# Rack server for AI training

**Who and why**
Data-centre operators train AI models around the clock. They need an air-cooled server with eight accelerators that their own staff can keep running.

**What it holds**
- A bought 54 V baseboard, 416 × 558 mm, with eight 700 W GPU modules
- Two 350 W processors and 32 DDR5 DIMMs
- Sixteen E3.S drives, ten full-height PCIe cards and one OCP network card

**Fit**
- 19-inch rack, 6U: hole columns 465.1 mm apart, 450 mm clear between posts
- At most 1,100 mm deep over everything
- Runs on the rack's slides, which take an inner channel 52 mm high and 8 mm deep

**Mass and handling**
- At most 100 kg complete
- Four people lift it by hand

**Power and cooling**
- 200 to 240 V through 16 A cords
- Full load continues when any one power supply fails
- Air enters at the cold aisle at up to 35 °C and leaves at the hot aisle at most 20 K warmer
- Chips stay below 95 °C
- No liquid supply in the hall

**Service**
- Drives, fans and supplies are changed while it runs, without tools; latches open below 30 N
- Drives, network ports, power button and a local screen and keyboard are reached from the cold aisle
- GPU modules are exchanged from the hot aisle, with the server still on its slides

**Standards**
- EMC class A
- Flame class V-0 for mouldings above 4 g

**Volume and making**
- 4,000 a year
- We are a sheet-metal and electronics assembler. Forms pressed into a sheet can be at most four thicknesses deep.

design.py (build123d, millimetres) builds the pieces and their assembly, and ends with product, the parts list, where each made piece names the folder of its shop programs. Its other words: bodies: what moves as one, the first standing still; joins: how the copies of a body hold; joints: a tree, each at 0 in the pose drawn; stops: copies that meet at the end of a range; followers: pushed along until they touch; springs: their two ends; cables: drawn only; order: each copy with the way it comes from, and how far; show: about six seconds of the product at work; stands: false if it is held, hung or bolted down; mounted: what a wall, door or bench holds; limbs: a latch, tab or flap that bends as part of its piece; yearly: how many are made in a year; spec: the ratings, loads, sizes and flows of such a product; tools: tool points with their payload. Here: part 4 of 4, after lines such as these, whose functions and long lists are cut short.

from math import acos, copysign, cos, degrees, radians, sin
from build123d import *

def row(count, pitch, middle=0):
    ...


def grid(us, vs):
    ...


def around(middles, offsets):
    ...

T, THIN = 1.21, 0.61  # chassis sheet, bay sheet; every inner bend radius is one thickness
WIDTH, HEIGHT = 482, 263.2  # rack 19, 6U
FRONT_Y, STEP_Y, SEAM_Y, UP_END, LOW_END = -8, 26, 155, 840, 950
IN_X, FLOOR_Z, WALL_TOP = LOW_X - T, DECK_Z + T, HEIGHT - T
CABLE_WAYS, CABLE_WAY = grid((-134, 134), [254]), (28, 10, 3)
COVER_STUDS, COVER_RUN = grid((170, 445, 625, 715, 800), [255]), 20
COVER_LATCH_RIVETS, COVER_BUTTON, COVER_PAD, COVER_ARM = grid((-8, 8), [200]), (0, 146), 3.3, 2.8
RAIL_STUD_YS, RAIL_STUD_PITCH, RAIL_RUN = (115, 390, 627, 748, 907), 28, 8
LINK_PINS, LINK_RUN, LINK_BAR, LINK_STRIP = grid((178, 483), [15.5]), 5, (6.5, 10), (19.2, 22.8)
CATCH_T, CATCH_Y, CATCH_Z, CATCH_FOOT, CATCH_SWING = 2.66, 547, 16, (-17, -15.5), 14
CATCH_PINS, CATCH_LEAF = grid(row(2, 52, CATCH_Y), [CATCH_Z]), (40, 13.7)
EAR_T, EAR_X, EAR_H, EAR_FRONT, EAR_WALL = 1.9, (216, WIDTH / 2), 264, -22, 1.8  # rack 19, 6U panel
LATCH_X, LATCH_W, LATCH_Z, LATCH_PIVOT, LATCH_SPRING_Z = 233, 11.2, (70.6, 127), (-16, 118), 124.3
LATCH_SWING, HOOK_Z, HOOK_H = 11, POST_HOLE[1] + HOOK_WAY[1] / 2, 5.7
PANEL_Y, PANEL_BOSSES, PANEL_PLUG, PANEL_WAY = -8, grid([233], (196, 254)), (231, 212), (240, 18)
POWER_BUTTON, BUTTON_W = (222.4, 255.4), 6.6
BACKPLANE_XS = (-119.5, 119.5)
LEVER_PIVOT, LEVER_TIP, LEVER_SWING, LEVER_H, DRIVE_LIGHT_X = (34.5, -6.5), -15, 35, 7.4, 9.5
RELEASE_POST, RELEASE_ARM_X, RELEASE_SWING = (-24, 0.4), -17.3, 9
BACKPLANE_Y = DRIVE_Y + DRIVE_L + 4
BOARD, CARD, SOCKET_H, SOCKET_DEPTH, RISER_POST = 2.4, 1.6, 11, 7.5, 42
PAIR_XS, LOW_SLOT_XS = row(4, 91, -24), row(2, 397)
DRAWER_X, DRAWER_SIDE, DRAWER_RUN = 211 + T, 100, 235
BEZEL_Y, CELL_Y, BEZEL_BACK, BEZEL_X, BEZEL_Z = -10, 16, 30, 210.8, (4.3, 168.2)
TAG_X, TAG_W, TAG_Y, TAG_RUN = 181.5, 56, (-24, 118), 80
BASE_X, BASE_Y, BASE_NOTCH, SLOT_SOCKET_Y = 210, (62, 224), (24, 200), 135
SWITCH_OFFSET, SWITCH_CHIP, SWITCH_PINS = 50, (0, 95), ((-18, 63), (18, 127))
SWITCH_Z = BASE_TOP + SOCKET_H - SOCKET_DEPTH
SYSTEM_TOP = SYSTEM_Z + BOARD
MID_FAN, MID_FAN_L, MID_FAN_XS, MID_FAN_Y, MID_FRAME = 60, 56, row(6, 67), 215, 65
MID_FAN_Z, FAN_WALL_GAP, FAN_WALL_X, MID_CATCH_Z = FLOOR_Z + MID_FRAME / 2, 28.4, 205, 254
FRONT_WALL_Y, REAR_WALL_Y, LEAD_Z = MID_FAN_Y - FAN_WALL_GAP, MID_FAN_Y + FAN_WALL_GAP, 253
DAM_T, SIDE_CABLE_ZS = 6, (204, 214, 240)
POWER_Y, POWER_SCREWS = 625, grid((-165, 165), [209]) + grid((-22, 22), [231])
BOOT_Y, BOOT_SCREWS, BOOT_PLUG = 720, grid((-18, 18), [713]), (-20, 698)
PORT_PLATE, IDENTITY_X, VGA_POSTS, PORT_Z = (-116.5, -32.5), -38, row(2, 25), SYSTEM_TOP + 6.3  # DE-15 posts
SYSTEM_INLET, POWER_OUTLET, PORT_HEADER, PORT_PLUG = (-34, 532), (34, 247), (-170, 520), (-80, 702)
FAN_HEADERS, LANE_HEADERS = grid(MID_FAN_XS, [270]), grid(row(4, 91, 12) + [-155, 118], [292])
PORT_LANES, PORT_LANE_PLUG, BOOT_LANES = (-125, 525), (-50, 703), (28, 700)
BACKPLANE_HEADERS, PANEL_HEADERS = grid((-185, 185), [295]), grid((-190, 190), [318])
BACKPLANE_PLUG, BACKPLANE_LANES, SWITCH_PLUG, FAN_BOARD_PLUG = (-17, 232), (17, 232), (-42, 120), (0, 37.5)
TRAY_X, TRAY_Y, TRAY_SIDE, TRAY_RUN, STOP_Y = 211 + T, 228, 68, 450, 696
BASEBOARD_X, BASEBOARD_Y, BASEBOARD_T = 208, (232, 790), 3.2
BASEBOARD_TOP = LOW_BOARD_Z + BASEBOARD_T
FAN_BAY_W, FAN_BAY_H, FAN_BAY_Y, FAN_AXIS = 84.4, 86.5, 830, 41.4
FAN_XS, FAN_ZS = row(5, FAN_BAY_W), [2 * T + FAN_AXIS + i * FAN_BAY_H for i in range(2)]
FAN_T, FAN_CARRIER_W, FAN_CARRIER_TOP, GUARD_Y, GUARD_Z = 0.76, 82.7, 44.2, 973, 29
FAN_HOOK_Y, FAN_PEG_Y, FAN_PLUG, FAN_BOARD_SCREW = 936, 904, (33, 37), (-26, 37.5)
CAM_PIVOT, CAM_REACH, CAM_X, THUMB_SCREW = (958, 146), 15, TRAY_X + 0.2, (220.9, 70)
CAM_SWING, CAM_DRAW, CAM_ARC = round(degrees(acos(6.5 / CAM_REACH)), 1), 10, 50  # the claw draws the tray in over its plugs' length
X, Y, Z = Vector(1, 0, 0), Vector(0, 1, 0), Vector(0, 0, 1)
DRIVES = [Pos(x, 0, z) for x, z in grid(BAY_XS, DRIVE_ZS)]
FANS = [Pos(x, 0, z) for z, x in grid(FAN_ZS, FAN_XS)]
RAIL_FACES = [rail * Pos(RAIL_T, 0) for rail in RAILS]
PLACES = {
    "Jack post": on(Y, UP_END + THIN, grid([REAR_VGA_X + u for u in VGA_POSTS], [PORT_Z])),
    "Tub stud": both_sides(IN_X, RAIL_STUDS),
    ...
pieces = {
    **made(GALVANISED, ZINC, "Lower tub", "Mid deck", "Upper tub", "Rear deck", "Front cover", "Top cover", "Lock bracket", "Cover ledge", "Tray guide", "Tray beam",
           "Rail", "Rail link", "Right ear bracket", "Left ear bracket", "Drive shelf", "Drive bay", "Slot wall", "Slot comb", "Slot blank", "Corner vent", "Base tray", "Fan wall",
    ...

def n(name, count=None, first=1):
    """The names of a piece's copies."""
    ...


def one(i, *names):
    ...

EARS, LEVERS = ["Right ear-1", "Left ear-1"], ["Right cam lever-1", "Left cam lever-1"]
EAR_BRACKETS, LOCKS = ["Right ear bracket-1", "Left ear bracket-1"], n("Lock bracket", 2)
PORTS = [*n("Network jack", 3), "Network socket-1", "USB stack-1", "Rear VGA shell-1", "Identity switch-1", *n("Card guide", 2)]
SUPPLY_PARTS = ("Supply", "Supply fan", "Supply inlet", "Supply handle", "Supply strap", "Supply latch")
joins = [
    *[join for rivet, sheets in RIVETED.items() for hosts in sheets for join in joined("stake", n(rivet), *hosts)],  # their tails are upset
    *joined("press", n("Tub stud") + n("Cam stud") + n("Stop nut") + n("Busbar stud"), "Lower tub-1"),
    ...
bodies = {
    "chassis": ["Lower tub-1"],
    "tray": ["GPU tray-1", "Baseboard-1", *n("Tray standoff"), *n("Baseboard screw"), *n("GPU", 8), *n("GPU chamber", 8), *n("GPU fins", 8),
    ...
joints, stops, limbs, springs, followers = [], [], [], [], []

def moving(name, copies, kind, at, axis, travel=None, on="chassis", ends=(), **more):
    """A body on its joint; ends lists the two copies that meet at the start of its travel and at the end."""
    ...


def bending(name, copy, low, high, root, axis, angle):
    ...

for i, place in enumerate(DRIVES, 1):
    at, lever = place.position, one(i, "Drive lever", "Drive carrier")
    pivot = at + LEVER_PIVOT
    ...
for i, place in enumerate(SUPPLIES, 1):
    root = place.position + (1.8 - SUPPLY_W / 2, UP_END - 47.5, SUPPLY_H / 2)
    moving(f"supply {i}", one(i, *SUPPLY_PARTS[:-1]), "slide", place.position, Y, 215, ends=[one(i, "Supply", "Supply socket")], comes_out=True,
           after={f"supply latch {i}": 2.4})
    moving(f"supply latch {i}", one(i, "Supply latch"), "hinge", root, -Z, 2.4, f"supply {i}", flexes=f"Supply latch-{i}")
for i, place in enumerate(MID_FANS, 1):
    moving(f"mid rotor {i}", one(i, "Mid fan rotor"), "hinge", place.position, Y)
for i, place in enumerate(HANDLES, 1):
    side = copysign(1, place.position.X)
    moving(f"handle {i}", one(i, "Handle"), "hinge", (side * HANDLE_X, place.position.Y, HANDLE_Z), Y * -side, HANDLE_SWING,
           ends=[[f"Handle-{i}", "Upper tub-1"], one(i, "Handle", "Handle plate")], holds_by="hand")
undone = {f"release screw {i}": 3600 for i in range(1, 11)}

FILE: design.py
moving("tray", bodies["tray"], "slide", (0, LOW_END, 2 * T), Y, TRAY_RUN, ends=[["Baseboard-1", "Tray socket-1"], ["GPU tray-1", "Stop screw-1"]],
       after={**undone, "cam 1": CAM_SWING, "cam 2": CAM_SWING})
for i, place in enumerate(PLACES["Release screw"], 1):
    moving(f"release screw {i}", one(i, "Release screw"), "screw", place.position, place.z_axis.direction, 3600, "tray", pitch=0.7, comes_out=True)
moving("drawer", bodies["drawer"], "slide", (0, FRONT_Y, T), -Y, DRAWER_RUN, ends=[["Bezel-1", "Lower tub-1"]], comes_out=True,
       after={f"drawer screw {i}": 3600 for i in range(1, 9)})
for i, place in enumerate(PLACES["Drawer screw"], 1):
    moving(f"drawer screw {i}", one(i, "Drawer screw"), "screw", place.position, place.z_axis.direction, 3600, "drawer", pitch=0.5, comes_out=True)

for i, side in ((1, 1), (2, -1)):
    moving(f"rail link {i}", one(i, "Rail link", "Rail slider", "Rear slider"), "slide", PLACES["Link pin"][2 * i - 1].position, -Y, LINK_RUN,
           ends=[[f"Rail link-{i}", f"Link pin-{2 * i}"]] * 2, holds_by="hand")
    for k, way in ((2 * i - 1, -side), (2 * i, side)):
        moving(f"rail catch {k}", one(k, "Rail catch"), "hinge", PLACES["Catch pin"][k - 1].position, X * way, CATCH_SWING)
        followers.append({"joint": f"rail catch {k}", "between": [f"Rail catch-{k}", f"Rail link-{i}"], "toward": -1})
    tips = [(RAIL_FACES[i - 1] * Pos(THIN / 2, y, CATCH_LEAF[1])).position for y in row(2, CATCH_LEAF[0], CATCH_Y)]
    springs.append({"copy": f"Catch spring-{i}", "from": [f"rail catch {2 * i - 1}", tips[0]], "to": [f"rail catch {2 * i}", tips[1]]})
    moving(f"cam {i}", [LEVERS[i - 1], f"Lever grip-{i}"], "hinge", (side * CAM_X, *CAM_PIVOT), X, CAM_SWING, "tray",
           [[LEVERS[i - 1], LOCKS[i - 1]], [LEVERS[i - 1], f"Cam stud-{i}"]], after={f"thumb screw {i}": 3600}, holds_by="hand")
    moving(f"thumb screw {i}", one(i, "Thumb screw"), "screw", PLACES["Thumb screw"][i - 1].position, Y, 3600, pitch=0.5, comes_out=True)
    moving(f"ear latch {i}", one(i, "Ear latch"), "hinge", (side * LATCH_X, *LATCH_PIVOT), -X, LATCH_SWING, ends=[[f"Ear latch-{i}", EAR_BRACKETS[i - 1]]] * 2)
    springs.append({"copy": f"Ear spring-{i}", "from": ["chassis", (side * LATCH_X, -EAR_T, LATCH_SPRING_Z)],
                    "to": [f"ear latch {i}", (side * LATCH_X, EAR_FRONT + 2.5, LATCH_SPRING_Z)]})
for i, place in enumerate(FANS, 1):
    root = (0, FAN_PEG_Y + 6, FAN_CARRIER_TOP - 1.1)
    freed = bending(f"fan latch {i}", f"Fan latch-{i}", (-12, root[1], 15), (12, GUARD_Y + 1, 47), place.position + root, -X, 3)
    moving(f"fan {i}", one(i, "Fan carrier", "Fan latch", "Rear fan") + n("Fan screw", 2, 2 * i - 1), "slide", place.position, Y, 125, "tray",
           [one(i, "Rear fan", "Fan socket")], comes_out=True, after=freed)
    moving(f"rotor {i}", one(i, "Rear fan rotor"), "hinge", place.position, Y, on=f"fan {i}")
freed = bending("cover latch", "Cover latch-1", (-14, 135, 254), (14, 188, 265), (0, 188, WALL_TOP - COVER_PAD - COVER_ARM / 2), X, 3.8)
moving("cover", ["Top cover-1", "Cover latch-1", *n("Latch rivet"), *n("Cover stud")], "slide", (0, SEAM_Y, HEIGHT), Y, COVER_RUN,
       ends=[["Cover stud-1", "Upper tub-1"]] * 2, after=freed, lifts_off=True)
moving("tag", ["Info tag-1"], "slide", (TAG_X, BEZEL_Y, 2 * T), -Y, TAG_RUN, "drawer", ends=[["Info tag-1", "Bezel-1"]] * 2)
moving("identity", ["Identity button-1"], "slide", (IDENTITY_X, UP_END, PORT_Z), -Y, 0.25)
moving("power", ["Power button-1", "Switch plunger-1"], "slide", (POWER_BUTTON[0], EAR_FRONT, POWER_BUTTON[1]), Y, 0.25)


def put(way, *copies, travel=40):
    return {"put": list(copies), "from": way, "travel": travel}


def each(way, *copies, travel=40):
    return [put(way, copy, travel=travel) for copy in copies]


def drive(*names, way=1):
    """Fasteners go in along their own axes."""
    steps = {}
    for name in names:
        for copy, place in zip(n(name), PLACES[name]):
            steps.setdefault(tuple(round(way * v) for v in place.z_axis.direction), []).append(copy)
    return [put(axis, *copies, travel=20) for axis, copies in steps.items()]


def group(name, first, *steps, way=Z, travel=280, **more):
    """Built aside on its first copy, then put in."""
    return [{"group": name, "steps": [{"put": [first]}, *steps]}, {"put": [f"@{name}"], **({} if "path" in more else {"from": way, "travel": travel}), **more}]


def sinks(chip, count):
    return [step for i in range(1, count + 1) for step in group(f"{chip} sink {i}", f"{chip} chamber-{i}", put(Z, f"{chip} fins-{i}", travel=140), travel=160)]


def ear_steps(i, side, *inside):
    return group(f"ear {i}", EARS[i - 1], put(-Y, f"Ear latch-{i}"), put(X * side, f"Ear pin-{i}"), put(Y, f"Ear spring-{i}"), *inside,
                 put(Y, *n("Panel screw", 2, 2 * i - 1)), path=[Z * -2.6, Y * -40])


def drive_steps(i):
    swung = {"at": DRIVES[i - 1].position + LEVER_PIVOT, "axis": Z, "angle": LEVER_SWING - 1}
    return [*group(f"drive {i}", f"Drive carrier-{i}", put(Z, f"Drive-{i}", travel=15), way=-Y, travel=125),
            *group(f"lever {i}", f"Drive lever-{i}", put(-Y, f"Light pipe-{i}", travel=15), turn=swung, path=[Y * -20]),
            *each(Z, *one(i, "Drive release", "Lever spring", "Lever pin"), travel=45)]


order = [
    {"put": ["Lower tub-1"]}, put(X, LOCKS[0], "Tray guide-2"), put(-X, LOCKS[1], "Tray guide-1"), *drive("Tub stud", "Cam stud", "Stop nut"), *drive("Busbar stud", way=-1),
    *drive("Insulator"), put(Z, *n("Busbar", 2), travel=180), put(Z, *n("Busbar screw", 2)),
    *group("upper", "Upper tub-1", *drive("System standoff", way=-1), put(-Z, "Mid deck-1"), *drive("Floor rivet"), put(Z, "Fan wall-1", "Cover ledge-1", travel=90),
           *drive("Fan wall rivet"), travel=110),
    *drive("Deck rivet"), put(Z, "Rear deck-1"), *drive("Rear deck rivet"), put(Z, "Busbar guide-1", *n("Grommet", 2), *n("Air dam", 2), *n("Seam gasket", 2), travel=90),
    *group("drive cage", "Drive shelf-1", *each(Z, *n("Drive bay", 4)),
           *[step for i in (1, 2) for step in group(f"backplane {i}", f"Backplane-{i}", put(-Y, *n("Drive socket", 8, 8 * i - 7)), way=Y, travel=30)],
           *drive("Backplane screw"), *[step for i in range(1, 17) for step in drive_steps(i)], travel=80),
    *drive("Shelf rivet"), *[step for i in range(1, 5) for step in each(X if i < 3 else -X, *one(i, "Handle", "Handle plate"))], *drive("Handle rivet"),
    *[step for i, side in ((1, 1), (2, -1)) for step in group(f"ear bracket {i}", EAR_BRACKETS[i - 1], put(X * side, f"Corner gasket-{i}"), way=-Y, travel=50)],
    *drive("Ear rivet"), put(-Y, "Grille-1"), *group("drive face", "Drive face-1", *drive("Face stud", way=-1), way=-Y, travel=40),
    *drive("Panel rivet", "Face nut"), put(Z, "Front cover-1"), *drive("Cover rivet"),
    *group("system", "System board-1", put(Z, *n("Processor socket", 2), *n("Memory socket", 32), *n("Regulator", 2), "Bus converter-1"),
           put(Z, "Converter sink-1"), travel=90),
    *group("ports", "Port board-1", put(Z, *PORTS, "Rear VGA jack-1", "Identity button-1"), put(Y, "Port plate-1"), *drive("Jack post"), travel=90),
    *drive("System screw"), put(Z, *n("Processor", 2), travel=80), *sinks("Processor", 2),
    put(Z, *n("Processor spring", 8), travel=80), put(Z, *n("Sink screw", 8), travel=80), put(Z, *n("Memory", 32), travel=80), put(Z, "Air shroud-1", travel=90),
    *group("supply cage", "Supply shelf-1", put(Z, *n("Supply bay", 4)), put(-Z, *n("Supply bay", 2, 5)),
           *group("power", "Power board-1", put(Y, *n("Supply socket", 6)), put(-Y, *n("Terminal")), way=-Y, travel=30), *drive("Power screw"),
           *group("boot", "Boot module-1", put(Y, *n("Boot carrier", 2)), put(Y, *n("Boot latch", 2)), travel=50), *drive("Boot screw"), travel=90),
    *drive("Shelf screw"), put(-Y, *n("Busbar screw", 2, 3), travel=20), put(Y, "Network card-1", travel=120), *drive("Card screw"),
    *ear_steps(1, 1, put(Y, "Power button-1"), *group("control", "Control board-1", put(-Y, *one(1, "Switch body", "Switch plunger")),
                                                      put(-Y, *one(1, "USB jack", "VGA jack", "VGA shell", "Micro USB jack")), way=Y, travel=30)),
    *ear_steps(2, -1, *each(Y, "Light bar-1", "Status board-1")), *drive("Ear screw", "Rack screw"),
    *[step for i in range(1, 7) for step in group(f"mid fan {i}", f"Mid fan carrier-{i}", put(-Y, *one(i, "Mid fan", "Mid fan rotor"), travel=60), travel=90)],
    *group("drawer", "Base tray-1", put(Z, "Slot wall-1", travel=110), put(Y, "Slot comb-1"), *drive("Drawer nut"), *drive("Base standoff", way=-1),
           {"put": n("Slot blank", 10), "path": [Z * 7, Y * 25]}, put(Z, *n("Corner vent", 2)), *drive("Slot screw"),
           put(-Y, "Info tag-1", travel=140), {"put": ["Bezel-1"], "path": [Z * 5, Y * -60]}, *drive("Bezel screw"),
           *group("base board", "Base board-1", put(Z, *n("Card socket", 6), *n("Tray socket", 4), *n("Busbar clip", 2), "Bus converter-2"),
                  put(Z, "Converter sink-2"), travel=170),
           *drive("Base screw", "Riser post"),
           *[step for i in range(1, 5) for step in group(
               f"switch {i}", f"Switch board-{i}", put(-X, f"Switch chip-{i}", f"Card socket-{6 + i}"), put(-X, f"Switch sink-{i}"), put(-X, *n("Push pin", 2, 2 * i - 1)),
               *group(f"riser {i}", f"Riser-{i}", put(Z, *n("Card socket", 2, 9 + 2 * i)), way=-X, travel=30), travel=170)],
           *drive("Riser screw"), way=-Y, travel=DRAWER_RUN + 20),
    *drive("Drawer screw"),
    *group("GPU tray", "GPU tray-1", put(Z, *n("Tray beam", 3), travel=170), *each(Z, *n("Fan bay", 10), travel=170), *drive("Tray standoff", way=-1),
           *[step for i in (1, 2) for step in group(f"fan board {i}", f"Fan board-{i}", put(Y, *n("Fan socket", 5, 5 * i - 4)), way=-Y, travel=30)],
           *drive("Fan board screw"), *group("baseboard", "Baseboard-1", put(Z, *n("Link switch", 4)), travel=80), *drive("Baseboard screw"),
           put(Z, *n("GPU", 8)), *sinks("GPU", 8), *sinks("Link", 4), put(Z, *n("Sink spring", 40), travel=140), put(Z, *n("Sink screw", 40, 9), travel=140),
           way=Y, travel=740),
    *[{"put": [lever], "turn": {"at": (0, *CAM_PIVOT), "axis": X, "angle": CAM_SWING - 2}, "path": [Y * 40]} for lever in LEVERS],
    put(Y, *n("Lever grip", 2)), *drive("Cam pin", "Thumb screw", "Stop screw", "Release screw"),
    *[step for i in range(1, 11) for step in group(
        f"fan {i}", f"Fan carrier-{i}", {"put": [f"Fan latch-{i}"], "path": [Z * -2.6, Y * -135]}, put(-Y, *one(i, "Rear fan", "Rear fan rotor"), travel=110),
        put(Y, *n("Fan screw", 2, 2 * i - 1)), way=Y, travel=125)],
    *[put(Y, *one(i, *SUPPLY_PARTS), travel=215) for i in range(1, 7)],
    *[step for i, side in ((1, 1), (2, -1)) for step in group(f"rail {i}", f"Rail-{i}", put(X * side, *one(i, "Rail spring", "Catch spring", "Rail stop")),
        *group(f"rail link {i}", f"Rail link-{i}", put(X * side, *one(i, "Rail slider", "Rear slider")), way=X * side, travel=20),
        put(X * side, f"Link guide-{i}", *n("Rail catch", 2, 2 * i - 1)), put(X * side, *n("Link pin", 2, 2 * i - 1), *n("Catch pin", 2, 2 * i - 1)),
        path=[Y * -RAIL_RUN, X * side * 15])],
    *group("cover", "Top cover-1", *drive("Cover stud", way=-1), put(-Z, "Cover latch-1"), *drive("Latch rivet"), path=[Y * COVER_RUN, Z * 20]),
]


def cable(d, *way, finish="black rubber", body="chassis", end=None):
    """Its last three places may lie on another body."""
    spots, carriers = [Vector(p) for p in way], [body] * (len(way) - 3) + [end or body] * 3
    headings = [(b - a).normalized() for a, b in zip(spots[:1] + spots, spots[1:] + spots[-1:])]
    return [{"d": d, "finish": finish, "through": [list(place) for place in zip(carriers, spots, headings)]}]


def leads(d, apart, *way, body="chassis"):
    """Plus and minus, side by side."""
    return [lead for s, finish in ((1, "red rubber"), (-1, "black rubber")) for lead in cable(d, *[Vector(p) + apart * s for p in way], finish=finish, body=body)]


def past_fans(header, side, z):
    """From a header of the system board forward, between the fans and the wall."""
    x, y = header
    return (x, y, PLUG_Z), (x, y - 3, z), (side * 207, 268, z), (side * 211, 254, z), (side * 211, 180, z), (side * 208, 168, z)


PLUG_Z, PLUG_Y = SYSTEM_TOP + 8.5, BACKPLANE_Y + BOARD + 8.5
cables = [
    *leads(4, X * 2.2, (-POWER_OUTLET[0], POWER_Y - BOARD - 15, POWER_OUTLET[1]), (SYSTEM_INLET[0], 585, 240), (*SYSTEM_INLET, 215), (*SYSTEM_INLET, SYSTEM_TOP + 15)),
    *leads(2, X * 1.5, (*PORT_HEADER, PLUG_Z), (-160, 545, 205), (-105, 605, 200), (-85, 680, 205), (*PORT_PLUG, PLUG_Z)),
    *cable(4, (*PORT_LANES, PLUG_Z), (-118, 548, 208), (-80, 605, 204), (-55, 680, 207), (*PORT_LANE_PLUG, PLUG_Z)),
    *cable(3, (*BOOT_LANES, PLUG_Z), (12, BOOT_PLUG[1], 208), (8, BOOT_PLUG[1], 226), (8, BOOT_Y, 236)),
    *leads(1.6, Y * 1.5, (*BOOT_PLUG, PLUG_Z), (-4, BOOT_PLUG[1], 208), (0, BOOT_PLUG[1], 226), (0, BOOT_Y, 236)),
]
for x, y in FAN_HEADERS:
    cables += leads(1.6, X, (x, REAR_WALL_Y - 2, MID_FAN_Z + MID_FAN / 2), (x, REAR_WALL_Y - 2, LEAD_Z), (x, REAR_WALL_Y + 4, LEAD_Z + 3), (x, y - 4, 245), (x, y, PLUG_Z))

for (x, y), header, pair in zip(around(CABLE_WAYS, grid((-5, 5), [0])), LANE_HEADERS, PAIR_XS):  # a loop pays out with the drawer
    plug = Vector(pair + SWITCH_OFFSET - CARD - 9, SLOT_SOCKET_Y - SWITCH_PLUG[0], SWITCH_Z + SWITCH_PLUG[1])
    loop = (x, y, 165), (x, 300, 155), (x, 345, 130), (plug.X - 4, 325, 100), (plug.X - 4, 255, 100)
    cables += cable(4, (*header, PLUG_Z), (header[0], 288, 212), (x, y + 6, 208), (x, y, 185), *loop, plug + (-4, 40, -6), plug + (-7, 8, 0), plug, end="drawer")
for side, x, power, lanes, panel in zip((-1, 1), BACKPLANE_XS, BACKPLANE_HEADERS, LANE_HEADERS[4:], PANEL_HEADERS):
    cables += leads(2.4, Z * 1.5, *past_fans(power, side, SIDE_CABLE_ZS[0]), (x + BACKPLANE_PLUG[0], 150, 220), (x + BACKPLANE_PLUG[0], PLUG_Y, BACKPLANE_PLUG[1]))
    cables += cable(4, *past_fans(lanes, side, SIDE_CABLE_ZS[1]), (x + BACKPLANE_LANES[0], 145, 236), (x + BACKPLANE_LANES[0], PLUG_Y, BACKPLANE_LANES[1]))
    cables += leads(0.8, Z * 0.5, *past_fans(panel, side, SIDE_CABLE_ZS[2]), *[(side * u, v, PANEL_WAY[0]) for u, v in ((209, 60), (210, 4), (213, -3.2), (220, -3.4))],
                    (side * PANEL_PLUG[0], -4, 226), (side * PANEL_PLUG[0], PANEL_Y + 2.9, PANEL_PLUG[1]))
for x, z in zip((-20, 20), FAN_ZS):
    cables += leads(2.4, X * 1.5, (x, BASEBOARD_Y[1] - 6, BASEBOARD_TOP), (x, 800, z + 20), (0, FAN_BAY_Y - CARD - 8.5, z + FAN_BOARD_PLUG[1]), body="tray")

ROTORS = [joint["name"] for joint in joints if "rotor" in joint["name"]]
scenes = [
    (0.4, {"release 12": RELEASE_SWING, "tag": TAG_RUN}), (0.5, {"lever 12": LEVER_SWING, "ear latch 1": LATCH_SWING, "ear latch 2": LATCH_SWING}),
    (1.1, {"drive 12": 110, "handle 1": 90, "handle 2": 90, "fan latch 10": 3, "supply latch 4": 2.4}), (0.9, {"fan 10": 110, "supply 4": 150}),
    (1.1, {"fan 10": 0, "supply 4": 0, "drive 12": 0, "tag": 0}), (0.6, {"lever 12": 0, "handle 1": 0, "handle 2": 0, "fan latch 10": 0, "supply latch 4": 0}),
    (0.4, {"release 12": 0, "ear latch 1": 0, "ear latch 2": 0}),
]
product = {
    "name": "6U eight-GPU rack server", "yearly": 4000, "pieces": pieces, "bodies": bodies, "joins": joins, "joints": joints, "stops": stops,
    "limbs": limbs, "followers": followers, "springs": springs, "cables": cables, "order": order,
    "stands": False, "mounted": n("Rail", 2),
    "show": [
        {"move": {"power": 0.25}, "seconds": 0.2}, {"move": {"power": 0}, "light": True, "seconds": 0.2},
        {"move": dict.fromkeys(ROTORS, 1080), "seconds": 0.8, "steady": True}, *[{"move": move, "seconds": seconds} for seconds, move in scenes],
    ],
    "spec": {
        "size": [995, WIDTH, EAR_H], "grams": 85000, "watts": 8500, "amps": {"Busbar-1": 150, "Busbar-2": 150}, "air": {"in": [0, -1, 0], "watts": 8500, "rise": 18},
        "mates": [["Right ear bracket-1", "rack 19 6U"], ["Drive-1", "E3.S"], ["Slot blank-1", "PCIe bracket"], ["Memory-1", "DIMM"], ["Network card-1", "OCP NIC"],
                  ["Rear fan-1", "fan 80"], ["Mid fan-1", "fan 60"], ["Supply inlet-1", "C20"], ["Network jack-1", "RJ45 jack"]],
        "swap": {"pull": [0, -1, 0], "grip": "Ear latch-1", "release": "ear latch 1", "tools": False},
        "loads": [{"on": "Handle-1", "newtons": 300, "way": [0, 0, 1]}],
    },
}
